**Hand-over after the visit: small six-axis arm with an air-driven hand**

The customer builds automation for technical schools and small assembly cells, and sells through dealers. They want a table-top, six-axis industrial arm with a two-finger pneumatic hand. Volume is 400 a year.

**Work**
- Payload is 2 kg at the tool flange, hand included.
- The hand picks dry 40 mm blocks of up to 0.5 kg by their 15 mm bore.
- Reach is at least 550 mm from the waist axis to the wrist centre, with at least 280° of waist sweep.
- Every joint makes at least 130°/s in short moves. Repeatability is ±0.05 mm.
- It works one shift a day for five years, and dealers change worn parts on site.

**Fitting in**
- Tables have slots 146 mm apart for M8 T-nuts. The base with its plugs must stay within 350 × 300 mm.
- Two people lift it: 45 kg at most with the hand.
- The tool face follows ISO 9409-1-31.5-4-M5.
- The existing controller cabinet drives six 200 V servo axes and 24 V brakes, over one power and one signal cable. Air comes at 0.5 MPa.
- Some users add a second double-acting air tool and up to six sensors at the forearm.

**Surroundings and safety**
- Indoors, dry, 5 to 40 °C, IP30.
- Students snag loose wiring, so none may hang between base and forearm.
- On a power cut nothing may drop.
- A runaway joint must be stopped before it damages wires or hoses.
- The arm must still know its position after a month unplugged.

**The maker** has a machine shop, sheet-metal work, welding, 3D printing, painting and assembly benches. It buys from foundries, forges, moulders, extruders, spring makers, platers, electronics assemblers and the usual drive and pneumatics catalogues.

# The design

**Reach, and where the axes go**

I start with 250 mm from shoulder to elbow and 250 mm of forearm. The forearm sits 130 mm to one side of the elbow axis, so the wrist centre is √(250² + 130²) = 282 mm from that axis. With the elbow at its 50° limit, the wrist is 522 mm from the shoulder. A shoulder straight above the waist would therefore miss the 550 mm. I move it 100 mm forward and get 622 mm.

The elbow offset needs defending, because an in-line elbow looks simpler. In line, the roll reducer would have to sit in front of the elbow reducer, and the wiring would turn from one axis straight into the other. With the offset, the two reducers lie side by side in one block. The roll wiring goes round that block and gets 420 mm of length in which to twist.

**Loads at the joints**

I estimate the links at 4 kg (upper arm), 6.5 (elbow), 3.7 (forearm) and 1.8 (wrist and flange). Stretched out level, the shoulder carries 9.81 × (4 × 0.12 + 6.5 × 0.28 + 3.7 × 0.43 + 1.8 × 0.54 + 2 × 0.64) = 60 N m. The elbow sees about 22 N m. Wrist pitch, and forearm roll with the wrist bent, see 9.81 × (2 × 0.12 + 1.8 × 0.03) = 2.9 N m.

Planetary gears lose on accuracy: 3 arc minutes of play is 0.5 mm at 622 mm. All six joints get strain wave reducers with crossed roller bearings.

| Joint | Motor | Total ratio | Top speed | Rated torque | Gravity |
|---|---|---|---|---|---|
| Waist | 200 W | 257 | 150°/s | 75 N m | none |
| Shoulder | 200 W | 257 | 150°/s | 75 | 60 |
| Elbow | 100 W | 202 | 180°/s | 27 | 22 |
| Forearm roll | 100 W | 102 | 240°/s | 9 | 2.9 |
| Wrist pitch | 40 W | 150 | 180°/s | 5.4 | 2.9 |
| Tool roll | 30 W | 50 | 330°/s | 3.3 | small |

The waist motor turns at 25 × 257 = 6,430 rpm at full speed, just under its 6,500 limit. Rated torque holds only to 3,000 rpm, so top speeds are for a second or two, except the tool roll's.

**Wires through the joints**

Wiring may not hang outside, so the first four joints are hollow. A motor in line with its reducer would block the bore. Each motor therefore stands beside its axis and drives by a toothed belt, tensioned by sliding the motor plate or bracket in slots. Acetal guide tubes of 24 and 21 mm bore keep wires and hoses off the fast input shafts, and a rounded bell mouth guards each tube's rear end.

The wires lie loose in a braid, because a jacketed cable would take the twist as one stiff bar. At the waist, 160° over 720 mm is 222°/m. If only the 184 mm on the axis twists, it is 870°/m. The roll's harness takes 160° over 420 mm, or 381°/m. These two are the arm's main wear points.

The wrist pitch has no room for a hollow drive. Its reducer is on one side of the fork and a 6805 bearing on the other. The tool motor's leads pass through that bearing's hollow trunnion and wind on a spool like a clock spring. I put the tool motor in the wrist itself. Driving it from the forearm would need a bevel pair in the wrist and a second drive through the pitch joint.

**Links**

Base, shoulder, upper arm, elbow block, forearm and wrist housing are A356 sand castings, heat treated to T6, milled at the seats and painted. They are hollow boxes with inside bosses. From solid, most of each block would become chips, and 400 a year is few for die-casting tools. Sand casting asks for 1.5° of draft and, on most milled faces, 2.5 mm of stock.

The upper arm lies on one side, so about 14 kg hangs some 85 mm beside it and twists it with 12 N m. As an open channel with 7 mm walls, its torsion constant is about 17,000 mm⁴. Over 137 mm it would twist 12,000 × 137 / (26,000 × 17,000) = 3.7 mrad. A cast 6 mm deck closes it to a box, about fifteen times stiffer.

Sixteen M4 screws hold the shoulder's output by friction: 16 × 4 kN × 0.15 × 38.5 mm = 370 N m, against a peak of 167. A diamond pin only sets the angle. At the stop, the buffer's 6.4 kN at 64 mm makes 410 N m; the rotor's share of it passes through these screws and must be worked out before release.

The waist hub, trunnion, wrist plate and tool flange are C45, turned or milled. Motor plates and panels are laser-cut. The covers on the links are moulded in ABS, because their raised or hollow shapes follow their neighbours. The battery holder and wrist spool are printed in nylon, since their barbs and clips would complicate a mould.

**Running into the end**

The first five joints meet urethane buffers 0.5 to 2° beyond their range. The waist's buffer should take about 25 J at 6.6 kN, which lands on a 10 mm shoulder screw some 9 mm above its seat: 6,600 × 9 / 98 = 606 MPa. A 12.9 screw yields near 1,080. Its preload, and the pressure on the aluminium round its seat, have yet to be reckoned in.

Waist, shoulder, elbow and wrist pitch have spring-closed brakes. The roll has none: 2.9 / 51 = 0.06 N m reaches its reducer's input, where the seals and bearings drag with about 0.32.

**The hand**

A bought gripper with a 16 mm cylinder gives 100 N at 0.5 MPa, or about 45 N a jaw after friction. Each finger tip carries a 5 mm pin. Shut, the pins span 14 mm, so they enter the 15 mm bore and spread in it. With friction of 0.15 they hold 2 × 45 × 0.15 = 13.5 N, against 4.9 N of block.

**Building and mending it**

The base is built first, with its drive plate, reducer and hub. The shoulder follows, then the upper arm, the elbow block with both its drives, the forearm and the wrist. Three finished harnesses are then drawn in; they part at plugs and hose unions in the shoulder and under the elbow cap. Each ends in the room of the belts it runs through, so a belt comes off over the plugs. The tool drive, panels, covers and hand go on last. Gauge-pin holes across the joints reset the origins.

**Check against the brief**

- Payload 2 kg: met on rated torque at every joint, for holding a load centred 35 mm ahead of the flange. The elbow is closest, 22 of 27 N m. The mean torque of a working cycle, and the elbow motor's heat in its closed block at 40 °C, are still to be worked out.
- Blocks of 0.5 kg: to be tested in motion; at rest the sum above leaves a factor of 2.7. The tips have no pads, so oily parts are out.
- Reach: met, 622 mm against 550. Waist sweep: met, 320° against 280°.
- Speed: to be tested under load. The ratios allow 150°/s at the slowest.
- Repeatability: to be tested.
- Five years: to be tested. The waist and roll harnesses are wear parts, which dealers can change.
- Table: met. The foot holes are 146 mm apart, and base with plugs takes about 313 × 260 mm of the 350 × 300.
- Mass: met by estimate, 37.7 kg of 45 with the hand.
- Tool face: met, four M5 on a 31.5 mm circle. Air supply: met, the grip is reckoned at 0.5 MPa.
- Cabinet: six 200 V motors and four 24 V brakes share one power and one signal cable. Whether it reads these encoders and has four valve outputs and eight inputs is to be asked of the customer.
- Second tool and sensors: met, with two spare air lines and eight inputs for six sensors.
- IP30: to be tested. The gaps between links are 2 mm.
- 5 to 40 °C: to be tested.
- No loose wiring from base to forearm: met. Two hoses loop from forearm to hand; with the wrist folded right back and the tool rolled far, they bend tighter than they should.
- Nothing drops: missed at the hand, which grips only while its air lasts. Before release it needs a gripper with a spring that keeps the jaws spread, and the block held, without air. The joints are to be tested: four have brakes, but forearm roll and tool roll rely on friction.
- Runaway: missed at the tool roll, which has no stop and would wind up the hand's hoses. Before release it needs a buffered stop that leaves it less than one turn in all, with stop angles and hose lengths that don't bend the hoses too tightly even with the wrist folded right back. The other five are to be tested. Buffers are renewed after a crash, and an elbow overrun with the forearm rolled can bring its cover against the shoulder. That stays open: the elbow needs an earlier stop, or the forearm a slimmer cover, to keep them apart.
- A month unplugged: five 2 Ah cells at an estimated 0.3 mA last 33,000 h; to be tested.

The model doesn't yet have the sprung gripper, the elbow's clearance in an overrun, or the tool roll's buffered stop and the hose lengths to suit it.

design.py (build123d, millimetres) builds the pieces and their assembly, and ends with product, the parts list, where each made piece names the folder of its shop programs. Its other words: bodies: what moves as one, the first standing still; joins: how the copies of a body hold; joints: a tree, each at 0 in the pose drawn; stops: copies that meet at the end of a range; couples: gears, screws, belts and cables; order: each copy with the way it comes from, and how far; show: about six seconds of the product at work; stands: false if it is held, hung or bolted down; mounted: what a wall, door or bench holds; carries: the load of its use; yearly: how many are made in a year; spec: the ratings, loads, sizes and flows of such a product; drives: what moves each axis; tools: tool points with their payload; harnesses: wires and cables with their ends, holds and runs, cut to length. Part 1 of 4:

FILE: design.py
"""Six-axis industrial arm of 2 kg payload, with a pneumatic two-finger hand."""

import math
from collections import defaultdict, namedtuple
from contextlib import contextmanager
from functools import cache

from build123d import *


# ---------------------------------------------------------------- axes and pose
SHOULDER_HEIGHT, SHOULDER_SHIFT = 350, 100
UPPER_ARM, ELBOW_SHIFT, FOREARM, WRIST_LENGTH = 250, 130, 250, 85
POSE = {"waist": 0, "shoulder": 22, "elbow": 125, "forearm roll": 0, "wrist pitch": -52, "tool roll": 0}
RANGE = {"waist": (-160, 160), "shoulder": (-45, 135), "elbow": (50, 170), "forearm roll": (-160, 160), "wrist pitch": (-120, 120), "tool roll": (-200, 200)}

# ---------------------------------------------------------------- shop sizes
DRAFT, STOCK, PRINT = 1.5, 2.5, 25  # draft angle, machining stock, length of a core print
LEAD_IN, PLAY, RUN = 0.5, 0.04, 0.05  # chamfer at seats; a pilot's play on its diameter; running gap a side
PRESS = 0.02  # by which a pressed pin's hole is reamed under size
COVER_WALL, COVER_SEAT, WELL_R, BOSS_R = 2.5, 3, 3.3, 5.2
PITCH = {2.5: 0.45, 3: 0.5, 4: 0.7, 5: 0.8, 6: 1.0, 8: 1.25}
CLEAR = {2.5: 2.9, 3: 3.4, 4: 4.5, 5: 5.5, 6: 6.6, 8: 9}
CAP_HEAD = {2.5: (4.5, 2), 3: (5.5, 2.5), 4: (7, 3), 5: (8.5, 4), 6: (10, 5)}  # ISO 4762: head, key
BUTTON_HEAD = {3: (5.7, 1.65, 2), 4: (7.6, 2.2, 2.5)}  # ISO 7380: head, height, key
WASHER = {3: (3.2, 7, 0.5), 4: (4.3, 9, 0.8), 5: (5.3, 10, 1), 8: (8.4, 16, 1.6)}  # ISO 7089
KEY = {8: (2, 8, 1.2), 10: (3, 8, 1.8), 11: (4, 10, 2.5)}  # DIN 6885 A, by shaft: width and height, length, depth in the shaft
DOWEL_DEPTH = {4: 5, 5: 6}  # half the length of a locating dowel
DIAMOND_HEAD, DIAMOND_PLAY, DIAMOND_LAND, DIAMOND_RELIEF = 3, 0.03, 1, 0.4  # a diamond pin's head: length, play on its diameter, width of a land, relief a side


def polar(r, angle, about=(0, 0)):
    return (about[0] + r * math.cos(math.radians(angle)), about[1] + r * math.sin(math.radians(angle)))


def ring(count, d, first=0.0, about=(0, 0)):
    """Points of a bolt circle."""
    return [polar(d / 2, first + 360 * k / count, about) for k in range(count)]


def grid(xs, ys):
    return [(x, y) for x in xs for y in ys]


def oblong(x0, x1, y0, y1, r):
    """An outline is a list of circles (x, y, r), counter-clockwise, joined by tangents; r is negative in a hollow."""
    return [(x0 + r, y0 + r, r), (x1 - r, y0 + r, r), (x1 - r, y1 - r, r), (x0 + r, y1 - r, r)]


def facing(way, x=0.0, y=0.0, z=0.0):
    """A face through a point, with its own z looking that way."""
    normal = [(-1 if way[0] == "-" else 1) * (way[1] == name) for name in "XYZ"]
    return Plane((x, y, z), x_dir=(0, 1, 0) if way[1] == "X" else (1, 0, 0), z_dir=normal).location


def up(z):
    return Pos(0, 0, z)


def flipped(points):
    """The same points or circles, seen from the other side."""
    return [(p[0], -p[1], *p[2:]) for p in reversed(points)]


def shifted(points, by):
    return [(p[0] + by[0], p[1] + by[1], *p[2:]) for p in points]


FLIP = Rot(180, 0, 0)

# ---------------------------------------------------------------- drives
# Hollow strain wave units: z = 0 is the mounting face, the output looks along +z.
Unit = namedtuple("Unit", "d ring out_d face pilot back wave shaft bore bolts out_bolts m dowel teeth hub tube tube_bore tube_seat tube_bolts nose")
SIZE_25 = Unit(d=110, ring=26, out_d=90, face=38, pilot=60, back=85, wave=63, shaft=38, bore=29, bolts=102, out_bolts=77, m=4, dowel=4, teeth=51, hub=49,
               tube=27, tube_bore=24, tube_seat=54, tube_bolts=47, nose=30)
SIZE_20 = Unit(d=90, ring=25, out_d=75, face=36, pilot=50, back=70, wave=51, shaft=32, bore=25, bolts=84, out_bolts=62, m=3, dowel=4, teeth=40, hub=42,
               tube=24, tube_bore=21, tube_seat=44, tube_bolts=37, nose=27)
HOUSING_BOLTS, OUTPUT_BOLTS, BULKHEAD, PILOT_HEIGHT, PILOT_DEPTH = 12, 16, 10, 3, 3.2
SHAFT_SHOULDER, SHAFT_END, SHAFT_STEP, SHAFT_FLAT, SET_SCREW_ANGLES = 11, 28, 2, 0.5, (0, 90)
TUBE_END, TUBE_FLANGE, TUBE_SUNK, TUBE_NOSE, TUBE_SCREWS, PULLEY_HUB, PULLEY_RUN_OUT, BELT_PLANE = 33, 3, 2, 10, 3, 6, 1.1, 23
BELL_LAP, BELL_LENGTH, BELL_R, BELL_BEAD, BELL_BARB = 4, 8.5, 4, 1.85, 0.3  # the bell mouth that snaps onto a guide tube's rear end
Flat = namedtuple("Flat", "d flange body_d body out_d face bolts count out_bolts out_count wave dowel_at")
SIZE_14 = Flat(d=68, flange=6, body_d=54, body=8, out_d=36, face=12, bolts=61, count=6, out_bolts=25, out_count=6, wave=35, dowel_at=polar(12.5, 90))
SIZE_11 = Flat(d=56, flange=6, body_d=42, body=10, out_d=30, face=13, bolts=49, count=4, out_bolts=13, out_count=4, wave=27, dowel_at=polar(7.5, 45))
PITCH_SHAFT, PITCH_SHAFT_END, ROLL_PILOT, ROLL_HUB, ROLL_HUB_WEB = 10, 19, 38, 14, 2
Motor = namedtuple("Motor", "frame length flange pilot bolts m shaft shaft_length pulley_at sockets amps")
ELBOW_MOTOR = Motor(frame=60, length=80, flange=6, pilot=50, bolts=70, m=4, shaft=8, shaft_length=19, pulley_at=13, sockets=-12, amps=0.9)
WAIST_MOTOR = ELBOW_MOTOR._replace(length=97, shaft=11, amps=1.4)
SHOULDER_MOTOR = Motor(frame=80, length=86, flange=8, pilot=70, bolts=90, m=5, shaft=11, shaft_length=16, pulley_at=9, sockets=-20, amps=1.4)
ROLL_MOTOR = Motor(frame=40, length=68, flange=5, pilot=30, bolts=46, m=3, shaft=8, shaft_length=23, pulley_at=18.5, sockets=0, amps=0.9)
PITCH_MOTOR = ROLL_MOTOR._replace(length=86, shaft_length=16, pulley_at=11.5, amps=0.4)
TOOL_MOTOR = Motor(frame=28, length=68, flange=4, pilot=20, bolts=33, m=2.5, shaft=5, shaft_length=12, pulley_at=0, sockets=0, amps=0.4)
SOCKET_HEIGHT, ENCODER_SOCKET, POWER_SOCKET, SHAFT_THREAD = 6, 12, 32, 7.5  # sockets, from the motor's back end; the M2.5 thread in the tool motor's shaft
BELT_PITCH, BELT_BACK, CORD_LINE = 3, 1.2, 0.38  # HTD 3M
GROOVE_D, GROOVE_DEPTH, GROOVE_MOUTH, TOOTH_TIP_R = 2, 1.25, 2.66, 0.3  # HTD 3M groove: a round root, flanks that open by about 17 degrees, rounded tips
Belt = namedtuple("Belt", "small large width centres")
BELT_225, BELT_255, BELT_303 = Belt(24, 51, 9, 54.7), Belt(24, 51, 9, 70.1), Belt(20, 40, 9, 106.1)
BELT_171, BELT_315 = Belt(20, 40, 6, 39.3), Belt(20, 30, 6, 119.9)
PLATE_THICK, SMALL_PLATE_THICK, SLOT_TRAVEL, BELT_SLACK = 4, 3, 4, 6
PLATE_EARS = [(0, -38), (0, 38)]
POST_D, POST_LENGTH = 16, BELT_PLANE + WAIST_MOTOR.pulley_at - PLATE_THICK - BULKHEAD
POSTS = [(BELT_225.centres + x, y) for x, y in PLATE_EARS]
MOUNT_LENGTH, MOUNT_WIDTH, MOUNT_HEIGHT, MOUNT_FLOOR, MOUNT_SLOT = 16, 11, 7, 2, 5.2
# A rubber-lined clip: its origin is under its screw, and the harness runs along x, on the side of -y.
CLIP_WIDTH, CLIP_BAND, CLIP_LINING, CLIP_FOOT, CLIP_REACH, CLIP_POST_D, CLIP_POST = 12, 9, 2.5, 1.6, 7.5, 12, 26
UNION_SIZE, UNION_PORTS, UNION_SCREWS = (24, 26, 24), grid((-6, 6), (9, 19)), [(0, -7), (0, 7)]

# ---------------------------------------------------------------- stops and origins
# A hardened pin runs in a groove, which has a urethane buffer in each end: a block at the elbow and the forearm roll, a round plug at the wrist pitch.
# buffer is its height, seat the length of groove that it takes, and margin the angle from the end of the range to that seat.
Stop = namedtuple("Stop", "r pin length groove depth buffer seat sweep margin")
ELBOW_STOP_ANGLE, STOP_GAP = 270, 1
ELBOW_STOP = Stop(r=55, pin=8, length=24, groove=10, depth=8, buffer=8, seat=21, sweep=[ELBOW_STOP_ANGLE + 90 - a for a in RANGE["elbow"]], margin=0.5)
ELBOW_BUFFER = (ELBOW_STOP.groove - 2, ELBOW_STOP.seat - 1, ELBOW_STOP.buffer)  # narrower than its groove, with room to bulge
ROLL_STOP = Stop(r=53, pin=6, length=22, groove=8, depth=5, buffer=5, seat=11, sweep=[180 + a for a in RANGE["forearm roll"]], margin=0.5)
ROLL_BUFFER = (ROLL_STOP.groove - 1.5, ROLL_STOP.seat - 1, ROLL_STOP.buffer)
PITCH_STOP = ROLL_STOP._replace(r=27, depth=6.5, buffer=6, seat=8, sweep=[180 + a for a in RANGE["wrist pitch"]])
# Waist and shoulder stop on urethane blocks (radial, along the stroke, high). From full speed, with rotors and payload, the waist's take 25 J in 9 mm
# at 6.6 kN, on a shoulder screw in a reamed seat; the shoulder's take 33 J in 12 mm at 6.4 kN, on a steel block with a dowel and two screws.
WAIST_BUFFER, WAIST_BUFFER_X, WAIST_WEB, BULGE_ROOM = (20, 25, 16), -117, 12, 2
STOP_SCREW, STOP_SHANK, STOP_SHANK_LENGTH, STOP_THREAD, STOP_HEAD, SLEEVE_D, SLEEVE_LENGTH = 8, 10, 16, 13, 7, 16, 8  # ISO 7379, 10 x 16
SHOULDER_BUFFER, SHOULDER_STOP_R, SHOULDER_RIB, SHOULDER_MARGIN, BUFFER_ANGLE = (14, 36, 26), 64, 12, 2, 34  # the angle from the block's middle to that of a buffer that it touches
SHOULDER_BUFFERS = [(side, Rot(0, 0, 90 + end + side * (SHOULDER_MARGIN + BUFFER_ANGLE)) * Pos(SHOULDER_STOP_R, 0)) for side, end in zip((-1, 1), RANGE["shoulder"])]
BLOCK_HEIGHT, BLOCK_SEAT, BLOCK_CORNER, BLOCK_PIN_DEPTH, BLOCK_PIN, BLOCK_SCREWS = 29, 19, 1.5, 14, [(0, SHOULDER_STOP_R)], grid((-11, 11), (SHOULDER_STOP_R,))
BLOCK_END = [(*polar(SHOULDER_BUFFER[1] / 2 + BLOCK_CORNER, 180 - BUFFER_ANGLE, polar(r, 90 - BUFFER_ANGLE)), BLOCK_CORNER) for r in (57.5, 67.5)]
STOP_BLOCK = [*BLOCK_END, (0, 22, 50), *[(-x, y, r) for x, y, r in BLOCK_END[::-1]]]
# A gauge pin passes two reamed holes across each joint: with the elbow at 120 degrees, the forearm roll at 90 and the others at 0.
ORIGIN_PIN, ORIGIN_DEPTH, ELBOW_ORIGIN_R, ELBOW_ORIGIN_ANGLE = 4, 6, 51, 120
WAIST_ORIGIN, SHOULDER_ORIGIN, PITCH_ORIGIN, TOOL_ORIGIN = [polar(106, 135)], [polar(63, -45)], [polar(39, 40)], [polar(27.5, -108)]

# ---------------------------------------------------------------- base
DRUM_R, DRUM_WALL, FLARE_R, RIM_R, RIM_LOW, BASE_TOP = 109, 7, 113, 130, 216, 238
FOOT_THICK, FOOT_R, STUD_LENGTH = 18, 15, 52
FOOT_HOLES = grid((-98, 122), (-73, 73))
FOOT = [(*FOOT_HOLES[0], FOOT_R), (0, -8, 100), (*FOOT_HOLES[2], FOOT_R), (110, 0, 30), (*FOOT_HOLES[3], FOOT_R), (0, 8, 100), (*FOOT_HOLES[1], FOOT_R), (-86, 0, 30)]
LEDGE, LEDGE_R, DECK_D = 180, 83, 200
DECK_SCREWS, BOTTOM_SCREWS = ring(6, 180, 30), ring(4, 184, 45)
DECK_DOWEL, DECK_EARTHS, DECK_TIE = [(90, 0)], [polar(70, a) for a in (198, 210, 222)], polar(68, 150)
RIM_LOBES = [[(0, 0, 122), (*polar(125, 47), 14)], [(-135, 40, 6), (-132.5, 0, 10), (-135, -40, 6), (-100, -40, 6), (-100, 40, 6)]]
SITE_EARTH = facing("-X", x=1.5 - DRUM_R, z=194)  # for the installation's earth wire
BOTTOM_RECESS, PANEL_THICK, DISC_THICK, HATCH_THICK, HATCH_FACE = 5, 2, 2, 3, 112
PANEL_Z, PANEL, PANEL_WINDOW = 99, oblong(-51, 51, -73, 73, 5), oblong(-40, 40, -64, 64, 11)
PANEL_SCREWS = grid((-45.5, 45.5), (-66, 0, 66))
HATCH, HATCH_WINDOW = oblong(-47, 47, -73, 73, 5), oblong(-37, 37, -67, 67, 9)
HATCH_SCREWS = grid((-42, 42), (-66, 66))
WAIST_STOP_R = 122
HUB_D, HUB_THICK, HUB_SPIGOT, HUB_SCREWS, HUB_DOWEL = 149, 12, 4, ring(6, 135), [polar(67.5, 30)]
SOCKETS, SOCKET_SCREWS, HOOD_SCREWS = [(-19, -21), (19, -21)], [(-14, -37), (14, 37)], [(14, -37), (-14, 37)]
SOCKET_FLANGE, SOCKET_DEPTH, SOCKET_INSERT, HOOD_LENGTH = 5, 14, (22, 56), 50
Header = namedtuple("Header", "plug at size")  # shrouded headers on the backs of the sockets
POWER_HEADERS = {"phases": Header("Micro-Fit 2x12", (-5, -7), (7.1, 37.1, 6)), "brakes": Header("Micro-Fit 2x4", (5.5, 19), (7.1, 13.1, 6))}
SIGNAL_HEADERS = {"encoders": Header("DF11 2x11", (0, -13), (5.2, 24.2, 4.5)), "hand lines": Header("DF11 2x9", (0, 13), (5.2, 20.2, 4.5))}
HAND_HEADER, EARTH_TAB_AT, EARTH_TAB = Header("JST GH 6", (0, 0), (9, 4.4, 3)), (-5, 24), (6.3, 0.8, 8)
VALVE_AT, VALVE_SIZE, VALVE_SCREWS, VALVE_INLET = (0, 46), (60, 30, 30), [(-24, 0), (4, 0)], (20, 0)
VALVE_OUTLETS, VALVE_EXHAUST = [(x, 7) for x in (-18, -6, 6, 18)], (-10, 0)
CABLE_TAIL = 420  # the machine cables go on to the controller from here
EARTH_SCREW, EARTH_NUT = (0, 25), 3.2
CELL_D, CELL_LENGTH, CELL_HEIGHT, CLIP_WALL, CLIP_BARB = 14.5, 50, 10.5, 1.2, 0.75
CELL_ROWS, CELL_PLUGS = [-49 + 18 * k for k in range(5)], [-18 + 9 * k for k in range(5)]
BOARD_AT, BOARD_SIZE, BOARD_THICK, BOARD_HOLES, BOARD_LIFT = (0, 50), (64, 30), 1.6, [(-28, -4), (28, -4)], 5.4
BOARD_SCREWS = [(x + BOARD_AT[0], y + BOARD_AT[1]) for x, y in BOARD_HOLES]
HOLDER_FLOOR, HOLDER_SCREWS = 3, [(-18, -61.5), (18, -61.5)]
STAY_HEIGHT, STAY_FOOT, STAY_WIDTH, STAY_SCREWS, STAY_CLIP = 76, 40, 20, [(18, 0), (32, 0)], (4, 65)
GUIDE_EYE, GUIDE_HALF, GUIDE_LEVEL, GUIDE_SCREWS, GUIDE_SEAT = 22, (50, 30, 18), 61, [(-16.5, 0), (16.5, 0)], 8  # DIN 3015-1, size 3
STAYS = {"Cable stay": Pos(-18, -36) * Rot(0, 0, 180), "Guide stay": Pos(GUIDE_HALF[2] + PLATE_THICK, 0) * Rot(0, 0, 180)}

# ---------------------------------------------------------------- shoulder (from here on: x forward, y up, z toward the near side)
SHOULDER_AXIS = (SHOULDER_SHIFT, SHOULDER_HEIGHT)
SHOULDER_RIM = [(-34, 280, 30), (45, 290, 40), (*SHOULDER_AXIS, 77), (44, 391, 32), (15, 331, 60)]
SHOULDER_NEAR, SHOULDER_FAR, SHOULDER_WALL = 68, -40, 6
SKIRT_R, SKIRT_LOW, SKIRT_TOP, NECK_R, NECK_TOP, LUG_END, LUG_HALF, THROAT_R = 112, 240, 249, 92, 261, -141, 30, 18
SHOULDER_SCREWS = [(44, 407), (114, 388), (114, 288), (50, 263), (-44, 267), (-22, 346)]
SHOULDER_COVER_HEIGHT, SHOULDER_BEVEL = 14, 125
SHOULDER_TIE, SHOULDER_CLIPS, SHOULDER_CLIP_ANGLES = (0, 270, 42), [(87, 299, 20), (129, 379, 32)], (20, 140)
ON_SHELF, SHELF, SHELF_EARTHS = Pos(*SHOULDER_AXIS, 4) * Rot(0, 0, -25) * Pos(50, 0), oblong(-18, 30, -27, 27, 7), [(-10, -20), (-10, 20)]  # carries the hose union
SHELF_SEAT = [(-14, -22, 10.5), (0, -22, 10.5), (6, 0, 10.5), (0, 22, 10.5), (-14, 22, 10.5)]
SHOULDER_MOTOR_ANGLE, SHOULDER_PLATE_THICK, BELT_WAY = 192, 8, 54
PADS, PAD_SEAT, PAD_SCREWS = [oblong(-22, 22, 33, 54, 10), oblong(-22, 22, -90, -33, 6)], oblong(-40, 26, 24, 57, 16), grid((-12, 12), (-47, 47))
ON_PADS = Pos(*SHOULDER_AXIS) * Rot(0, 0, SHOULDER_MOTOR_ANGLE) * Pos(BELT_255.centres, 0, SHOULDER_FAR + BELT_PLANE + SHOULDER_MOTOR.pulley_at - SHOULDER_PLATE_THICK)

# ---------------------------------------------------------------- upper arm
ARM_RIM = [(0, 0, 87), (71, 86, -20), (67, 181, -20), (0, UPPER_ARM, 73), (-67, 181, -20), (-71, 86, -20)]
ARM_OUTER, ARM_INNER, ARM_WALL = -105, -72, 7
ARM_PARTING = ARM_OUTER - STOCK
ARM_HUB_R, ARM_HUB_FACE, ARM_BOSS_R, ARM_BOSS_FACE = 86, -42, 66, -57
ARM_CUP_R, ARM_SPIGOT_D, ARM_WEB, ARM_TOP_WEB, ARM_BOSS_WALL = 74, 86, 10, 8, 13
ARM_SCREWS = [polar(78, a) for a in (35, 145, 210, 270, 330)] + [polar(64, a, (0, UPPER_ARM)) for a in (-30, 50, 130, 210)]
ARM_BULGE, ARM_COVER_HEIGHT = [(0, 0, 44), (0, UPPER_ARM, 39)], 29
ARM_COVER_SLOT = 1.2  # the cover's screw slots let the long moulding shrink and grow on the casting
ARM_RIB, ARM_CLIP_Z, ARM_EARTH_Z, ARM_EARTHS = [(0, 66), (0, 184)], -101, -97, [(24, 112), (24, 138)]
ARM_CLIPS = shifted(ARM_RIB, (-15, 0))
ARM_DECK, ARM_DECK_Z = oblong(-80, 80, 58, 195, 2), (-95, -89)  # closes the bar to a box
ARM_LUG, ARM_LUG_R, ARM_LUG_FACE = (-43, 86), 6, -67

# ---------------------------------------------------------------- elbow block
ELBOW_R, ELBOW_FRONT, ELBOW_TOP, ELBOW_NEAR, ELBOW_FAR, ELBOW_WALL = 66, 34, 192, 52, -55, 5
ELBOW_BACK = [(-114, 170, 22), (-106, 36, 30), (-78, 2, 30)]
ELBOW_RIM = [(0, 0, ELBOW_R), (ELBOW_FRONT + 6, 61, -6), (ELBOW_FRONT - 7, ELBOW_TOP - 7, 7), *ELBOW_BACK]
ELBOW_COVER_RIM = [(-60, -35.5, 5.5), (0, 0, -63.8), (ELBOW_FRONT - 5.5, 63.5, 5.5), *ELBOW_RIM[2:]]
ELBOW_CROWN = [(-60, 5.5), (0, 6), (60, 8.5), (ELBOW_SHIFT, 11), (200, 5)]
GLIDE_STRIP, GLIDE_THICK = oblong(-107, -42, 68, 98, 3), 1.5
ELBOW_SCREWS = [(-122, 163), (-123, 88), (-99, 16), (-55, 58), (12, 76), (14, 163)]
CAP_R, CAP_HEIGHT, CAP_SCREWS, CAP_PLUG, PLUG_D, CAP_BEAD_R = 64.6, 58, ring(4, 114, 30), (28, 27), 8, 11
ELBOW_PLATE, ELBOW_WINDOW = oblong(-113, 13, -42, 42, 6), oblong(-97, -38, -30, 30, 9)
ELBOW_PLATE_SCREWS, ELBOW_PLATE_SEAT = grid((-105, 5), (-35, 35)), ELBOW_TOP - 3
ELBOW_SEAT, WELL_D, WELL_WALL, ELBOW_CEILING = 22, 93, 6.5, 182
ELBOW_MOTOR_ANGLE, ROLL_MOTOR_ANGLE = 150, -45
ELBOW_MOTOR_AT, ELBOW_EARS = polar(BELT_303.centres, ELBOW_MOTOR_ANGLE), [(16, -38), (-15, 38)]
ELBOW_POSTS = [(ELBOW_MOTOR_AT[0] + x, ELBOW_MOTOR_AT[1] + y) for x, y in ELBOW_EARS]
ROLL_MOTOR_AT, ROLL_MOTOR_FACE = polar(BELT_171.centres, ROLL_MOTOR_ANGLE), -BELT_PLANE - ROLL_MOTOR.pulley_at
BRACKET_SEAT, BRACKET_END, BRACKET_SIDE = 26, -12, 17
BRACKET_SCREWS, ELBOW_TIE, ELBOW_TIE_ROOT, ELBOW_EARTHS = [(-18, 158), (-18, 172)], (-44, 84, 4), (-42, 54), [(-46, 102), (-27, 90)]
ELBOW_CLIPS, ELBOW_CLIP_ANGLES = [(*polar(52, 255), ELBOW_NEAR - 4), (15, 63, ELBOW_SEAT + BULKHEAD)], (165, -36)
ON_DECK = Rot(0, 0, -15) * Pos(45, 0, ELBOW_SEAT + BULKHEAD + 2)  # the hose union's pad
SCALLOP_D, SCALLOP_CIRCLE, SCALLOP_FLOOR = 20, 81, 16  # room for the drill's and the tap's holders in the roll well
ELBOW_PIN_FLOOR = ARM_BOSS_FACE - ELBOW_STOP.depth + STOP_GAP + ELBOW_STOP.length  # the stop pins are pressed home, so their reach doesn't depend on a cast face
ROLL_PIN_FLOOR = SIZE_20.face + ROLL_STOP.depth - STOP_GAP - ROLL_STOP.length

# ---------------------------------------------------------------- forearm
ROOT, COLLAR_R, COLLAR, FORE_HALF, FORE_SIDE, FORK_R = SIZE_20.face, 61, 8, 58, 48, 51
FORE_RIM = [(48, 7 - FORE_HALF, 7), (152, 40 - FORE_HALF, 40), (FOREARM, 0, FORK_R), (152, FORE_HALF - 40, 40), (48, FORE_HALF - 7, 7)]
FORK_START, FORK_HALF, ROOT_WALL, FORK_WINDOW, FORK_PLATE_THICK = 168, 37, 10, 70, 1
FORE_BULGE, FORE_COVER_HEIGHT = [(90, -31, 16), (152, -16, 30), (FOREARM, 0, 39), (152, 16, 30), (90, 31, 16)], 22
FORE_SCREWS = grid((59,), (-49, 49)) + grid((167,), (-49, 49)) + [polar(43.5, a, (FOREARM, 0)) for a in (-75, 0, 75)]
HAND_PLATE, HAND_WINDOW, HAND_PLATE_SEAT = oblong(45, 151, -37, 37, 6), oblong(57, 129, -29, 29, 7), FORE_HALF - 3
HAND_PLATE_SCREWS, HAND_SOCKETS, AIR_ELBOWS = grid((51, 145), (-31, 31)), grid((71,), (-16, 16)), grid((116, 96), (-10, 10))
ELBOW_SWIVELS = (-14, -16, -36, 36)
FORK_SCREWS, PITCH_SEAT, PITCH_EARS = [(-43, 0), (43, 0)], 45, [(-34, 0), (31, 0)]
PITCH_MOTOR_ANGLE = 190.5  # the motor lies beside the roll axis, which it leaves to the harness
PITCH_MOTOR_AT = polar(BELT_315.centres, PITCH_MOTOR_ANGLE, (FOREARM, 0))
FORE_PAD, FORE_CLIP, FORE_TIE, FORK_TIE, FORK_EARTHS = 36, (134, 23), (98, 12), (180, -31), [(174, 22), (174, 4)]
TRUNNION_D, TRUNNION_FLANGE, TRUNNION_PILOT, TRUNNION_BORE, TRUNNION_SCREWS = 68, 3, 38, 21, ring(4, 46, 45)
BEARING_BORE, BEARING_D, BEARING_WIDTH, BEARING_PRESS, BEARING_FLOAT = 25, 37, 7, 0.015, 0.4  # 6805, tight on its journal and floating in its seat

# ---------------------------------------------------------------- wrist and hand
WRIST_BACK, WRIST_FRONT, WRIST_HALF, WRIST_SIDE, WRIST_WALL, WRIST_BOSS = -45, 58, 48, 35, 5, 25
WRIST_PLATE, WRIST_PLATE_THICK, WRIST_SCREWS = oblong(-47, 47, -34.5, 34.5, 5), 6, grid((-40, 40), (-28, 28))
WRIST_COVER, WRIST_COVER_HEIGHT, WRIST_COVER_SCREWS = oblong(-38, 38, -30, 30, 14), 26, [(0, -21), (0, 21)]
WRIST_WINDOWS, WRIST_TIE, WRIST_EARTH, WRIST_DOWELS = [(-31, -9), (9, 31)], (0, 8), (0, -6), grid((-40, 40), (17,))
# The spool turns with the wrist: its stem passes the trunnion and is keyed in a lip behind the bearing. Levels are from the wrist's middle plane
LIP_IN, LIP_OUT, SPOOL_TIP, SPOOL_NECK, SPOOL_FLOOR, SPOOL_TOP = 24.5, 27, 22.5, 47, 55, 65.5
SPOOL_STEM, SPOOL_BORE, SPOOL_FLATS, SPOOL_BARB, SPOOL_R, SPOOL_RIM, SPOOL_WALL, SPOOL_TIE, SPOOL_GAP = 20.4, 14, (-8.5, 9.2), 0.6, 18, 33.5, 1.6, 45, (65, 155)
ADAPTER_THICK, SEAL_CORD, SEAL_WIDTH, SEAL_DEPTH = 10, 1, 1.3, 0.8
TOOL_SHAFT_END = TOOL_MOTOR.shaft_length - ADAPTER_THICK - SIZE_11.flange
FLANGE_D, FLANGE_RECESS, FLANGE_BOLTS, FLANGE_PIN = 40, 20, ring(4, 31.5, 45), [polar(15.75, 0)]  # ISO 9409-1-31.5-4-M5
FLANGE_THICK, FLANGE_FLOOR = WRIST_LENGTH - WRIST_FRONT - SIZE_11.face, 5
HAND_ADAPTER_D, HAND_ADAPTER_THICK = 64, 10
GRIPPER_SIZE, GRIPPER_SCREWS, GRIPPER_PORTS = (72, 44, 25), grid((-21, 21), (-17, 17)), grid((0,), (7, 18))
PINION_R, RACK_WIDTH, RACK_DEPTH, GRIPPER_DOWELS = 3, 3.5, 13, grid((-26, 26), (0,))
PORT_FACE, FITTING_MOUTH = facing("-Y", y=-GRIPPER_SIZE[1] / 2), facing("+X", x=13, z=8)  # the ports are on the far side, where the fittings clear the forearm
HOSE_LENGTHS = (560, 570)
JAW_AT, JAW_LENGTH, JAW_HEIGHT, JAW_STROKE, JAW_SCREWS = 19, 22, 11, (-4, 4), [(6, -6), (6, 6)]
FINGER_WIDTH, FINGER_LENGTH, FINGER_STEP, TIP_LENGTH, TIP_WIDTH, TIP_LAP = 26, 36, 16, 57, 22, 10
TIP_INNER, TIP_START, TIP_BEVEL, TIP_SCREWS, FINGER_SCREW = -14.5, FINGER_STEP + 0.5, (6, 14), [(0, 21), (0, 31)], (-5, 13)
TIP_SIDE = [(TIP_INNER, TIP_START), (TIP_LAP, TIP_START), (TIP_LAP, TIP_LENGTH - TIP_BEVEL[1]), (TIP_LAP - TIP_BEVEL[0], TIP_LENGTH), (TIP_INNER, TIP_LENGTH)]
TIP_PIN, TIP_PIN_D, TIP_PIN_DEPTH = (-10.5, 0), 5, 9.5  # shut, the pins span 14: they enter the 15 mm bore of a 40 mm workpiece and spread in it


# ================================================================ outlines and features
def normals(circles):
    """The outward direction of each tangent of an outline, in radians."""
    return [math.atan2(b[1] - a[1], b[0] - a[0]) - math.acos((a[2] - b[2]) / math.dist(a[:2], b[:2])) for a, b in zip(circles, circles[1:] + circles[:1])]


def arcs(circles):
    """Start, middle and end of each arc of an outline."""
    out, found = normals(circles), []
    for k, (x, y, r) in enumerate(circles):
        sweep = (out[k] - out[k - 1]) % math.tau - (math.tau if r < 0 else 0)
        found.append([polar(r, math.degrees(out[k - 1] + part * sweep), (x, y)) for part in (0, 0.5, 1)])
    return found


def inset(circles, by, least=0.5):
    """The outline moved inward; corners keep a least radius."""
    if len(circles) == 1:
        return [(*circles[0][:2], circles[0][2] - by)]
    out, moved = normals(circles), []
    for k, (x, y, r) in enumerate(circles):
        half = (out[k] - out[k - 1]) % math.tau / 2
        short = max(least - (r - by), 0) if r > 0 else 0
        moved.append((*polar(-short / math.cos(half), math.degrees(out[k - 1] + half), (x, y)), r - by + short))
    return moved


def outline(circles):
    with BuildSketch() as sketch:
        if len(circles) == 1:
            with Locations(circles[0][:2]):
                Circle(circles[0][2])
        else:
            bends = arcs(circles)
            with BuildLine():
                for before, bend in zip(bends[-1:] + bends, bends):
                    Line(before[2], bend[0])
                    ThreePointArc(*bend)
            make_face()
    return sketch.sketch


def bar(a, b, r):
    return [(*a[:2], r), (*b[:2], r)]


def to_wall(rim, point, r):
    """A lug from a screw to the nearest wall."""
    near = outline(rim).wire().closest_points(Vertex(*point, 0))[0]
    return bar(point, (near.X, near.Y), r)


def slab(circles, z0, z1):
    with BuildPart() as part:
        extrude(up(z0) * outline(circles), z1 - z0, dir=(0, 0, 1))
    return part.part


def drafted(circles, z0, z1, parting=0.0, edges=(0, 0), draft=DRAFT):
    """A prism that is widest at its parting, with its lower and upper edges rounded."""
    levels = [z0, parting, z1] if z0 < parting < z1 else [z0, z1]
    with BuildPart() as part:
        loft([up(z) * outline(inset(circles, abs(z - parting) * math.tan(math.radians(draft)))) for z in levels], ruled=True)
        for end, r in zip((0, -1), edges):
            if r:
                fillet(part.faces().sort_by(Axis.Z)[end].edges(), r)
    return part.part


def spun(profile):
    """A solid of revolution about z from corners (r, z), or (r, z, radius) where they are rounded."""
    with BuildPart() as part:
        with BuildSketch(Plane.XZ) as section:
            with BuildLine():
                Polyline(*[p[:2] for p in profile], close=True)
            make_face()
            for r, z, radius in (p for p in profile if len(p) == 3):
                fillet(section.vertices().sort_by_distance((r, z, 0))[0], radius)
        revolve(axis=Axis.Z)
    return part.part


def rod(d, z0, z1, at=(0, 0)):
    return Solid.make_cylinder(d / 2, z1 - z0, Plane((*at[:2], z0)))


def cut(*shapes):
    add(list(shapes), mode=Mode.SUBTRACT)


Feature = namedtuple("Feature", "kind on shape d depth through")
FEATURES = []  # the machined features of the pieces built so far, for the programs


def turned(profile):
    """A turned body from corners (d, z), (d, z, chamfer), or (d, z, radius, "round") where a square corner is rounded."""
    corners, section = [], []
    for before, p, after in zip(profile[-1:] + profile, profile, profile[1:] + profile[:1]):
        here = Vector(p[0] / 2, p[1])
        ends = [here + (Vector(q[0] / 2, q[1]) - here).normalized() * p[2] for q in (before, after)] if len(p) > 2 else [here]
        corners += [(round(v.X, 3), round(v.Y, 3)) for v in ends]
        section += [(here.X, here.Y, p[2])] if "round" in p else corners[-len(ends):]
        if "round" in p:
            FEATURES.append(Feature("arc", Location(), [*corners[-2:], tuple(ends[0] + ends[1] - here)[:2]], 0, 0, False))
    FEATURES.append(Feature("turn", Location(), corners, 0, 0, False))
    add(spun(section))


def necked(start, floor, z0, z1):
    """A turned groove from one diameter to another."""
    FEATURES.append(Feature("neck", Location(), [(start / 2, z0), (floor / 2, z1)], 0, 0, False))
    cut(rod(max(start, floor), z0, z1).cut(rod(min(start, floor), z0, z1)))


def faced(on, circles, height=STOCK):
    """Mills away all that stands above a face, within an outline."""
    FEATURES.append(Feature("face", on * up(height), circles, 0, height, False))
    cut(on * slab(circles, 0, height + 1))


def pocket(on, circles, depth):
    FEATURES.append(Feature("pocket", on, circles, 0, depth, False))
    cut(on * slab(circles, -depth, 0))


def bored(on, d, depth, at=(0, 0), through=False):
    """An H7 seat with its lead-in."""
    FEATURES.append(Feature("bore", on, [at], d, depth, through))
    depth += LEAD_IN * through
    cut(on * Pos(*at) * spun([(0, 0), (0, -depth), (d / 2, -depth), (d / 2, -LEAD_IN), (d / 2 + LEAD_IN, 0)]))


def drilled(on, points, d, depth, through=True, kind="drill"):
    FEATURES.append(Feature(kind, on, points, d, depth, through))
    cut(*[on * rod(d, -depth, 0, p) for p in points])


def reamed(on, points, d, depth, through=False):
    drilled(on, points, d, depth, through, "ream")
    if not through:
        cut(*[on * rod(round(d - 0.2, 1), -depth - 1, 0, p) for p in points])


def counterbored(on, points, d, depth):
    drilled(on, points, d, depth, False, "counterbore")


def tapped(on, points, m, depth, through=False):
    drilled(on, points, m, depth, through, "tap")
    if not through:
        cut(*[on * rod(m - PITCH[m], -depth - 2 * PITCH[m], 0, p) for p in points])


def dowelled(on, points, d, pressed=True):
    """Blind holes for locating dowels: tight in the piece that keeps them, H7 in the other."""
    reamed(on, points, d - PRESS * pressed, DOWEL_DEPTH[d] + 0.5 * (not pressed))


def seat_angles(stop, along):
    """The angles of the two points of a stop groove that lie so far along its buffers' seats."""
    beyond = stop.margin + 2 * math.degrees(math.asin((stop.pin / 2 + along) / (2 * stop.r)))
    return min(stop.sweep) - beyond, max(stop.sweep) + beyond


def stop_groove(on, stop):
    first, last = seat_angles(stop, stop.seat - stop.groove / 2)
    FEATURES.append(Feature("groove", on, [(0, 0), polar(stop.r, first), polar(stop.r, last)], stop.groove, stop.depth, False))
    with BuildSketch(mode=Mode.PRIVATE) as groove:
        SlotArc(Edge.make_three_point_arc(*[polar(stop.r, a) for a in (first, (first + last) / 2, last)]), stop.groove)
    extrude(on * groove.sketch, stop.depth, dir=-Plane(on).z_dir, mode=Mode.SUBTRACT)


def housing_bolts(unit):
    return ring(HOUSING_BOLTS, unit.bolts, 180 / HOUSING_BOLTS)


def output_bolts(unit):
    return ring(OUTPUT_BOLTS, unit.out_bolts, 180 / OUTPUT_BOLTS)


def output_seat(on, unit, web):
    """Recess, pin seat and bolt holes for a hollow reducer's output, and the hole for its guide tube."""
    bored(on, unit.pilot, PILOT_DEPTH)
    pocket(on * up(-PILOT_DEPTH), [(0, 0, unit.nose / 2 + 1)], web + STOCK - PILOT_DEPTH)
    drilled(on, output_bolts(unit), CLEAR[unit.m], web + STOCK)
    dowelled(on, [(unit.out_bolts / 2, 0)], unit.dowel)


# ================================================================ castings: the form, the core, then the machining
def ridged(on, half):
    """Draft on the stock of a face that the parting crosses along its x."""
    with BuildSketch(Plane.YZ, mode=Mode.PRIVATE) as gable:
        Polygon((-half, 2), (0, 2 * STOCK - 0.1), (half, 2), (half, PRINT), (-half, PRINT), align=None)
    extrude(on * gable.sketch, 2 * half, both=True, mode=Mode.SUBTRACT)


@cache
def base_form():
    top = BASE_TOP + 2 * STOCK
    with BuildPart() as part:
        extrude(up(-2 * STOCK) * outline(FOOT), FOOT_THICK + 3 * STOCK)
        with BuildSketch(Plane.YZ):  # draft on the foot, which is level under the nuts
            side = [(FLARE_R, -2 * STOCK), (FLARE_R, FOOT_THICK - 1), (82, FOOT_THICK), (64, FOOT_THICK)]
            Polygon(*side, (0, FOOT_THICK + 1.5), *[(-y, z) for y, z in side[::-1]], align=None)
        extrude(amount=2 * RIM_R, both=True, mode=Mode.INTERSECT)
        add(spun([(0, -2 * STOCK), (FLARE_R, -2 * STOCK), (FLARE_R, FOOT_THICK + 3, 3), (DRUM_R, FOOT_THICK + 9, 10), (DRUM_R, RIM_LOW - 5, 6), (RIM_R, RIM_LOW, 4), (RIM_R, BASE_TOP - 1.5), (RIM_R - 6.5, top), (0, top)]))
        add(facing("+Y", z=PANEL_Z) * drafted(inset(HATCH, -2), 80, HATCH_FACE + STOCK, 80))
        fillet(part.edges(Select.NEW), 3)
        pad, face = [(-47, -69, 5), (0, -66, 10), (47, -69, 5), (47, 69, 5), (0, 66, 10), (-47, 69, 5)], 5 - HATCH_FACE - STOCK
        add(facing("-X", z=PANEL_Z) * slab(pad, 80, RIM_R) & slab([(face, 55, 5), (face - 1.5, 0, 5), (face, -55, 5), (0, 0, 60)], 0, BASE_TOP))
        fillet(part.edges(Select.NEW), 2)
        for lobe in RIM_LOBES:
            add(slab(lobe, LEDGE, top) & spun([(0, RIM_LOW - 22), (RIM_R + 20, RIM_LOW + 8), (RIM_R + 20, top), (0, top)]))
        ridged(facing("-Z"), FLARE_R + 1)
        ridged(up(BASE_TOP), RIM_R)
    return part.part


@cache
def base_core():
    inside, deck, top = DRUM_R - DRUM_WALL, DECK_D / 2 - STOCK, BASE_TOP + PRINT + 10
    return spun([(0, -PRINT - 15), (LEDGE_R, -PRINT - 10), (LEDGE_R, 14, 2), (inside, 18, 5), (inside, LEDGE - 14, 5), (LEDGE_R, LEDGE - 12, 2), (LEDGE_R, LEDGE + STOCK), (deck, LEDGE + STOCK, 3), (deck, top), (0, top + 5)])


def make_base():
    bottom, top = facing("-Z"), up(BASE_TOP)
    panel, hatch = facing("-X", x=-HATCH_FACE, z=PANEL_Z), facing("+Y", y=HATCH_FACE, z=PANEL_Z)
    with BuildPart() as part:
        add(base_form())
        cut(base_core())
        faced(bottom, oblong(-135, 160, -130, 130, 26), 2 * STOCK)
        pocket(bottom, [(0, 0, DECK_D / 2)], BOTTOM_RECESS)
        tapped(bottom * up(-BOTTOM_RECESS), BOTTOM_SCREWS, 4, 7.5)
        drilled(bottom, FOOT_HOLES, CLEAR[8], FOOT_THICK + 1)
        faced(top, [(0, 0, RIM_R + 20)], 2 * STOCK)
        bored(top, DECK_D, BASE_TOP - LEDGE)
        tapped(up(LEDGE), DECK_SCREWS, 5, 14, True)
        seat = STOP_SHANK_LENGTH - SLEEVE_LENGTH + LEAD_IN
        reamed(top, [(WAIST_STOP_R, 0)], STOP_SHANK, seat)
        tapped(top * up(-seat), [(WAIST_STOP_R, 0)], STOP_SCREW, BASE_TOP - RIM_LOW + 4 - seat, True)
        dowelled(up(LEDGE), DECK_DOWEL, 5)
        reamed(top, WAIST_ORIGIN, ORIGIN_PIN, ORIGIN_DEPTH)
        faced(SITE_EARTH, [(0, 0, 10.5)])
        tapped(SITE_EARTH, [(0, 0)], 4, 8.5, True)
        for face, cover, window, screws in ((panel, PANEL, PANEL_WINDOW, PANEL_SCREWS), (hatch, HATCH, HATCH_WINDOW, HATCH_SCREWS)):
            faced(face, oblong(-75, 75, -77, 80, 11), 2 * STOCK)
            pocket(face, window, 26)
            tapped(face, screws, 4, 8.5)
    return part.part


@cache
def shoulder_form():
    with BuildPart() as part:
        add(drafted(SHOULDER_RIM, SHOULDER_FAR - STOCK, SHOULDER_NEAR + STOCK, edges=(5, 0)))
        add(facing("+Y") * spun([(0, SKIRT_LOW - 2 * STOCK), (SKIRT_R, SKIRT_LOW - 2 * STOCK), (SKIRT_R, SKIRT_TOP - 1, 3), (SKIRT_R - 7, SKIRT_TOP - 0.5, 5), (NECK_R, NECK_TOP, 10), (0, NECK_TOP + 4)]))
        fillet([e for e in part.edges(Select.NEW) if e.center().Z < SHOULDER_NEAR], 3)
        add(drafted(oblong(LUG_END, -NECK_R + 5, SKIRT_LOW - 8, NECK_TOP + 7, 4), -LUG_HALF, LUG_HALF, edges=(2, 2)))  # waist stop lug
        ridged(facing("-Y", y=SKIRT_LOW), SKIRT_R + 1)
    return part.part


@cache
def shoulder_core():
    floor = SHOULDER_FAR + BULKHEAD + 1.5
    with BuildPart() as part:
        add(drafted(inset(SHOULDER_RIM, SHOULDER_WALL), floor, SHOULDER_NEAR + PRINT, edges=(5, 0)))
        cut(*[slab(to_wall(SHOULDER_RIM, p, 6), SHOULDER_NEAR - 11, SHOULDER_NEAR + STOCK) for p in SHOULDER_SCREWS])
        cut(*[slab(to_wall(SHOULDER_RIM, (x, y), 8), z - 9, z + STOCK) for x, y, z in (SHOULDER_TIE, *SHOULDER_CLIPS)])
        cut(ON_SHELF * slab(SHELF, -8, STOCK))
        cut(*[ON_PADS * slab(pad, -20, STOCK) for pad in PADS])  # they carry the motor and take its heat
        mouth = spun([(0, SKIRT_TOP - 2), (THROAT_R, SKIRT_TOP - 2), (THROAT_R, NECK_TOP - 3.5, 8), (THROAT_R + 10, NECK_TOP - 3.5), (THROAT_R + 10, NECK_TOP), (0, NECK_TOP)])
        add(facing("+Y") * mouth & slab([(0, SKIRT_TOP, 50)], floor + 2, SHOULDER_NEAR))  # the harness rises through a rounded throat
        add(Pos(*SHOULDER_AXIS) * drafted([(0, 0, SIZE_25.back / 2 - STOCK)], SHOULDER_FAR - PRINT, floor + 1, floor + 1))
    return part.part

def make_shoulder():
    bottom, near, far = facing("-Y", y=SKIRT_LOW), up(SHOULDER_NEAR), facing("-Z", *SHOULDER_AXIS, SHOULDER_FAR)
    with BuildPart() as part:
        add(shoulder_form())
        cut(shoulder_core())
        faced(bottom, [(0, 0, RIM_R + 20)], 2 * STOCK + 1)
        bored(bottom, SIZE_25.pilot, HUB_SPIGOT + 1)
        pocket(bottom * up(-HUB_SPIGOT - 1), [(0, 0, THROAT_R + 2)], 3.5)
        tapped(bottom, HUB_SCREWS, 5, 9.5)
        dowelled(bottom, flipped(HUB_DOWEL), 5, False)
        reamed(bottom, flipped(WAIST_ORIGIN), ORIGIN_PIN, 11, True)
        wide, long, high = WAIST_BUFFER
        room = oblong(WAIST_BUFFER_X - wide / 2 - BULGE_ROOM, WAIST_BUFFER_X + wide / 2 + BULGE_ROOM, WAIST_WEB / 2, WAIST_WEB / 2 + long + 3.5, 4.5)
        for side in (room, flipped(room)):
            pocket(bottom, side, high + STOP_GAP)
        faced(near, oblong(-130, 200, SKIRT_TOP, 450, 11), 42)
        tapped(near, SHOULDER_SCREWS, 3, 8)
        faced(Pos(*SHOULDER_TIE), [(0, 0, 10.5)])
        tapped(Pos(*SHOULDER_TIE), [(0, 0)], 3, 9, True)
        for at, angle in zip(SHOULDER_CLIPS, SHOULDER_CLIP_ANGLES):
            faced(Pos(*at) * Rot(0, 0, angle), bar((0, 0), (0, -14), 9))
            tapped(Pos(*at), [(0, 0)], 4, 9, True)
        faced(ON_SHELF, SHELF_SEAT)
        tapped(ON_SHELF, UNION_SCREWS, 3, 8, True)
        tapped(ON_SHELF, SHELF_EARTHS, 4, 8, True)
        for seat in (PAD_SEAT, flipped(PAD_SEAT)):
            faced(ON_PADS, seat)
        tapped(ON_PADS, PAD_SCREWS, 5, 12.5)
        faced(far, oblong(-185, 95, -95, SHOULDER_HEIGHT - NECK_TOP - 5, 11))
        bored(far, SIZE_25.back, BULKHEAD + STOCK, through=True)
        tapped(far, housing_bolts(SIZE_25), SIZE_25.m, BULKHEAD + 1.5, True)
        reamed(far, flipped(SHOULDER_ORIGIN), ORIGIN_PIN, ORIGIN_DEPTH)
        tapped(far, flipped(BLOCK_SCREWS), 6, BULKHEAD + 3, True)
        reamed(far, flipped(BLOCK_PIN), ELBOW_STOP.pin, BULKHEAD + 3, True)
    return part.part


@cache
def upper_arm_form():
    with BuildPart() as part:
        add(drafted(ARM_RIM, ARM_PARTING - 1.5, ARM_INNER, ARM_PARTING, edges=(0, 4)))
        add(drafted([(0, 0, ARM_HUB_R)], ARM_INNER - 5, ARM_HUB_FACE, ARM_INNER - 5, (0, 1.5), 10))
        fillet(part.edges(Select.NEW), 4)
        add(drafted([(0, UPPER_ARM, ARM_BOSS_R)], ARM_INNER - 1, ARM_BOSS_FACE, ARM_INNER - 1, (0, 2), 2))
        fillet(part.edges(Select.NEW), 2)
        add(drafted([(0, UPPER_ARM, ARM_SPIGOT_D / 2 + 1)], ARM_BOSS_FACE - 1, ELBOW_SEAT - SIZE_20.face + STOCK, ARM_BOSS_FACE - 1))
        fillet(part.edges(Select.NEW), 3)
        add(drafted([(*ARM_LUG, ARM_LUG_R)], ARM_INNER - 4, ARM_LUG_FACE, ARM_INNER - 4, (0, 1), 3))
    return part.part


@cache
def upper_arm_core():
    floor, web, parting = ARM_INNER - ARM_WALL, SHOULDER_FAR - SIZE_25.face - ARM_WEB, ARM_PARTING
    top_web, under_groove = ELBOW_SEAT - SIZE_20.face - ARM_TOP_WEB - STOCK, ARM_BOSS_FACE - ARM_BOSS_WALL
    with BuildPart() as part:
        add(drafted(inset(ARM_RIM, ARM_WALL), parting - PRINT, floor, parting, (0, 4)))
        cut(drafted([(0, 0, 56)], web - STOCK, floor + 1, floor + 1, (3, 0), 20))
        cut(*[slab(to_wall(ARM_RIM, p, 5.5), parting, floor + 1) for p in ARM_SCREWS])
        cut(slab(bar(*ARM_RIB, 7), ARM_DECK_Z[1] - 1, floor + 1))
        cut(*[rod(13, ARM_CLIP_Z - STOCK, ARM_DECK_Z[1], at) for at in ARM_CLIPS])
        cut(slab(ARM_DECK, *ARM_DECK_Z))
        cut(*[slab(bar((0, y), (x, y), 5.5), ARM_EARTH_Z - STOCK, ARM_DECK_Z[1]) for x, y in ARM_EARTHS])
        add(Pos(0, UPPER_ARM) * spun([(0, floor - 1), (57, floor - 1), (56, under_groove, 2.5), (38, under_groove, 5), (37, top_web, 3), (0, top_web)]))
    return part.part


@cache
def upper_arm_cup():
    with BuildPart() as part:
        add(drafted([(0, 0, ARM_CUP_R + 1)], ARM_INNER, ARM_HUB_FACE + PRINT, ARM_INNER, (4, 0)))
        rib = slab(oblong(-10, 14, -SHOULDER_RIB / 2, SHOULDER_RIB / 2, 3), ARM_INNER - 1, ARM_HUB_FACE - 0.5)
        cut(*[at * Pos(0, side * (SHOULDER_BUFFER[1] + SHOULDER_RIB) / 2) * rib for side, at in SHOULDER_BUFFERS])  # they back the shoulder's buffers
    return part.part


def make_upper_arm():
    low_face, top_face = SHOULDER_FAR - SIZE_25.face, ELBOW_SEAT - SIZE_20.face
    outer = facing("-Z", z=ARM_OUTER)
    with BuildPart() as part:
        add(upper_arm_form())
        cut(upper_arm_core(), upper_arm_cup())
        faced(outer, flipped([(0, 0, 100), (0, UPPER_ARM, 90)]), STOCK + 3.5)
        tapped(outer, flipped(ARM_SCREWS), 3, 8)
        faced(facing("-Z", z=low_face - ARM_WEB), [(0, 0, 46)])
        faced(facing("-Z", z=top_face - ARM_TOP_WEB), [(0, -UPPER_ARM, 35.5)], STOCK + 1)
        for at in ARM_CLIPS:
            faced(facing("-Z", *at, ARM_CLIP_Z), [(0, 0, 10.5)])
        for x, y in ARM_EARTHS:
            faced(facing("-Z", z=ARM_EARTH_Z), flipped(bar((0, y), (x, y), 11)))
        for level, points in ((ARM_CLIP_Z, ARM_CLIPS), (ARM_EARTH_Z, ARM_EARTHS)):
            tapped(facing("-Z", z=level), flipped(points), 4, ARM_DECK_Z[1] - level, True)
        reamed(facing("-Z", z=ARM_INNER - ARM_WALL), flipped(SHOULDER_ORIGIN), ORIGIN_PIN, ARM_WALL, True)
        reamed(facing("-Z", z=ARM_BOSS_FACE - ARM_BOSS_WALL), flipped([(0, UPPER_ARM + ELBOW_ORIGIN_R)]), ORIGIN_PIN, ARM_BOSS_WALL, True)
        tapped(up(ARM_LUG_FACE), [ARM_LUG], 4, 7.5)
        faced(up(low_face), [(0, 0, SIZE_25.out_d / 2 + 2)], ARM_INNER - low_face)
        output_seat(up(low_face), SIZE_25, ARM_WEB)
        faced(up(top_face), [(0, UPPER_ARM, 50)])
        output_seat(Pos(0, UPPER_ARM, top_face), SIZE_20, ARM_TOP_WEB)
        stop_groove(Pos(0, UPPER_ARM, ARM_BOSS_FACE), ELBOW_STOP)
    return part.part


@cache
def elbow_form():
    return drafted(ELBOW_RIM, ELBOW_FAR, ELBOW_NEAR + STOCK, edges=(4, 0))


@cache
def elbow_core():
    floor, rim, deck = ELBOW_FAR + ELBOW_WALL, ELBOW_NEAR + STOCK, ELBOW_SEAT + BULKHEAD
    well, cored, back, roll = WELL_D + 2 * WELL_WALL, WELL_D / 2 - STOCK, SIZE_20.back / 2 - STOCK, facing("+X", y=ELBOW_SHIFT)
    with BuildPart() as part:
        room = inset(ELBOW_RIM, ELBOW_WALL, 5)
        room[2:4] = [(room[2][0], ELBOW_CEILING - 5, 5), (room[3][0], ELBOW_CEILING - room[3][2], room[3][2])]
        add(drafted(room, floor, rim + PRINT, edges=(3, 0)))
        cut(rod(well, floor - 1, deck), roll * rod(well + 2, -BULKHEAD, ELBOW_FRONT))  # wells for the two reducers
        cut(*[slab(bar(p, (p[0] * 1.15, p[1] * 1.15), 4.5), floor - 1, rim) for p in CAP_SCREWS[:1] + CAP_SCREWS[2:]])
        cut(*[slab(bar(p, (p[0] * 0.85, p[1] * 0.85), 4), floor - 1, deck - 1) for p in CAP_SCREWS])
        cut(slab(bar(CAP_SCREWS[1], ELBOW_SCREWS[3], 4.5), floor - 1, rim))
        cut(*[slab(to_wall(ELBOW_RIM, p, 4.5), ELBOW_NEAR - 11, rim) for p in ELBOW_SCREWS[:3] + ELBOW_SCREWS[4:]])
        cut(slab(bar(ELBOW_POSTS[0], (-48, 8), 5.5), deck - 11, deck + STOCK), slab(bar(ELBOW_POSTS[1], (-134, 103), 5.5), deck - 11, deck + STOCK))
        cut(slab(oblong(-24, 0, 153, ELBOW_TOP, 3), BRACKET_SEAT - 12, BRACKET_SEAT + STOCK))
        cut(slab(bar(ELBOW_TIE, ELBOW_TIE_ROOT, 7), ELBOW_TIE[2] - 9, ELBOW_TIE[2] + STOCK))
        cut(*[slab(bar(ELBOW_TIE, at, 6), ELBOW_TIE[2] - 9, ELBOW_TIE[2] + STOCK) for at in ELBOW_EARTHS])
        cut(*[slab(to_wall(ELBOW_RIM, (x, y), 6.5), z - 10, z + STOCK) for x, y, z in ELBOW_CLIPS])
        cut(ON_DECK * slab(oblong(-6, 6, -12, 12, 5), -3, STOCK))
        cut(slab(bar(polar(50, ELBOW_STOP_ANGLE), polar(64, ELBOW_STOP_ANGLE), 9), floor - 1, ELBOW_PIN_FLOOR + 7))
        cut(roll * rod(15, ROLL_PIN_FLOOR - 6, ELBOW_FRONT, (-ROLL_STOP.r, 0)))
        add(spun([(0, ELBOW_FAR - PRINT), (cored - 1, ELBOW_FAR - PRINT), (cored, ELBOW_FAR + 2), (cored, ELBOW_SEAT - STOCK, 3), (back, ELBOW_SEAT - STOCK), (back, deck + 1), (0, deck + 1)]))
        add(roll * spun([(0, -BULKHEAD - 1), (back, -BULKHEAD - 1), (back, STOCK), (cored, STOCK, 3), (cored, ELBOW_FRONT + PRINT), (0, ELBOW_FRONT + PRINT + 3)]))
    return part.part


def make_elbow_block():
    near, far, top = up(ELBOW_NEAR), facing("-Z", z=ELBOW_FAR), facing("+Y", y=ELBOW_PLATE_SEAT)
    deck, roll = up(ELBOW_SEAT + BULKHEAD), facing("+X", y=ELBOW_SHIFT)
    front = roll * up(ELBOW_FRONT)
    with BuildPart() as part:
        add(elbow_form())
        cut(elbow_core())
        faced(near, oblong(-155, 85, -85, 210, 26))
        tapped(near, ELBOW_SCREWS + CAP_SCREWS, 3, 8)
        for post in ELBOW_POSTS:
            faced(deck, [(*post, 11.5)])
        tapped(deck, ELBOW_POSTS, 4, 11, True)
        faced(up(BRACKET_SEAT), oblong(-36, BRACKET_END + 1, 146, ELBOW_CEILING - 1.5, 4))
        tapped(up(BRACKET_SEAT), BRACKET_SCREWS, 3, 8)
        for at in ELBOW_EARTHS:
            faced(up(ELBOW_TIE[2]), bar(ELBOW_TIE, at, 11))
        tapped(up(ELBOW_TIE[2]), ELBOW_EARTHS, 4, 9, True)
        for at in ELBOW_CLIPS:
            faced(Pos(*at), [(0, 0, 7)])
            tapped(Pos(*at), [(0, 0)], 4, 10, True)
        faced(ON_DECK, oblong(-11, 12.5, -14, 14, 8.5))
        tapped(ON_DECK, UNION_SCREWS, 3, 7)
        tapped(up(ON_DECK.position.Z), housing_bolts(SIZE_20), SIZE_20.m, ON_DECK.position.Z - ELBOW_SEAT, True)
        tapped(up(ELBOW_TIE[2]), [ELBOW_TIE[:2]], 3, 9, True)
        pocket(far, [(0, 0, WELL_D / 2)], ELBOW_SEAT - ELBOW_FAR)
        bored(facing("-Z", z=ELBOW_SEAT), SIZE_20.back, BULKHEAD + STOCK, through=True)
        reamed(far, flipped([polar(ELBOW_STOP.r, ELBOW_STOP_ANGLE)]), ELBOW_STOP.pin - PRESS, ELBOW_PIN_FLOOR - ELBOW_FAR)
        reamed(far, flipped([polar(ELBOW_ORIGIN_R, ELBOW_ORIGIN_ANGLE)]), ORIGIN_PIN, ORIGIN_DEPTH)
        pocket(front * up(0.5), [(0, 0, WELL_D / 2)], ELBOW_FRONT + 0.5)
        drilled(front * up(0.5), ring(HOUSING_BOLTS, SCALLOP_CIRCLE, 180 / HOUSING_BOLTS), SCALLOP_D, ELBOW_FRONT + 0.5 - SCALLOP_FLOOR, False, "plunge")
        bored(roll, SIZE_20.back, BULKHEAD + STOCK, through=True)
        tapped(roll, housing_bolts(SIZE_20), SIZE_20.m, BULKHEAD, True)
        reamed(front, [(-ROLL_STOP.r, 0)], ROLL_STOP.pin - PRESS, ELBOW_FRONT - ROLL_PIN_FLOOR)
        reamed(front, [(ROLL_STOP.r, 0)], ORIGIN_PIN, ORIGIN_DEPTH)
        faced(top, inset(ELBOW_PLATE, -0.5), 9)
        pocket(top * up(9), ELBOW_WINDOW, 18)
        tapped(top, ELBOW_PLATE_SCREWS, 3, 7)
    return part.part


@cache
def forearm_form():
    with BuildPart() as part:
        add(drafted(FORE_RIM, -FORE_SIDE - STOCK, FORE_SIDE + STOCK, edges=(5, 5)))
        add(facing("+X") * spun([(0, ROOT - 2 * STOCK), (COLLAR_R, ROOT - 2 * STOCK), (COLLAR_R, ROOT + COLLAR - 0.5, 1.5), (0, ROOT + COLLAR + 4)]))
        ridged(facing("-X", x=ROOT), COLLAR_R + 1)
    return part.part


@cache
def forearm_core():
    inside = ROOT + ROOT_WALL + STOCK
    with BuildPart() as part:
        add(drafted(oblong(inside, FORK_START - 6, -51, 49.5, 7), -39, 39, edges=(5, 5)))
        add(drafted(oblong(inside + 1, 156, -42, 42, 12), -FORE_SIDE - PRINT, -30, -30))
        add(facing("+X") * rod(FORK_WINDOW, FORK_START - 12, FORK_START + 5))
        add(slab(oblong(FORK_START, FORK_START + 30, -60, 60, 1), -FORK_HALF, FORK_HALF))
        add(drafted(oblong(FORK_START + 0.5, FOREARM + FORK_R + PRINT, -80, 80, 8), -FORK_HALF, FORK_HALF))
        cut(*[rod(14, FORE_PAD - STOCK, FORE_SIDE, at) for at in (FORE_TIE, FORE_CLIP)])
    return part.part
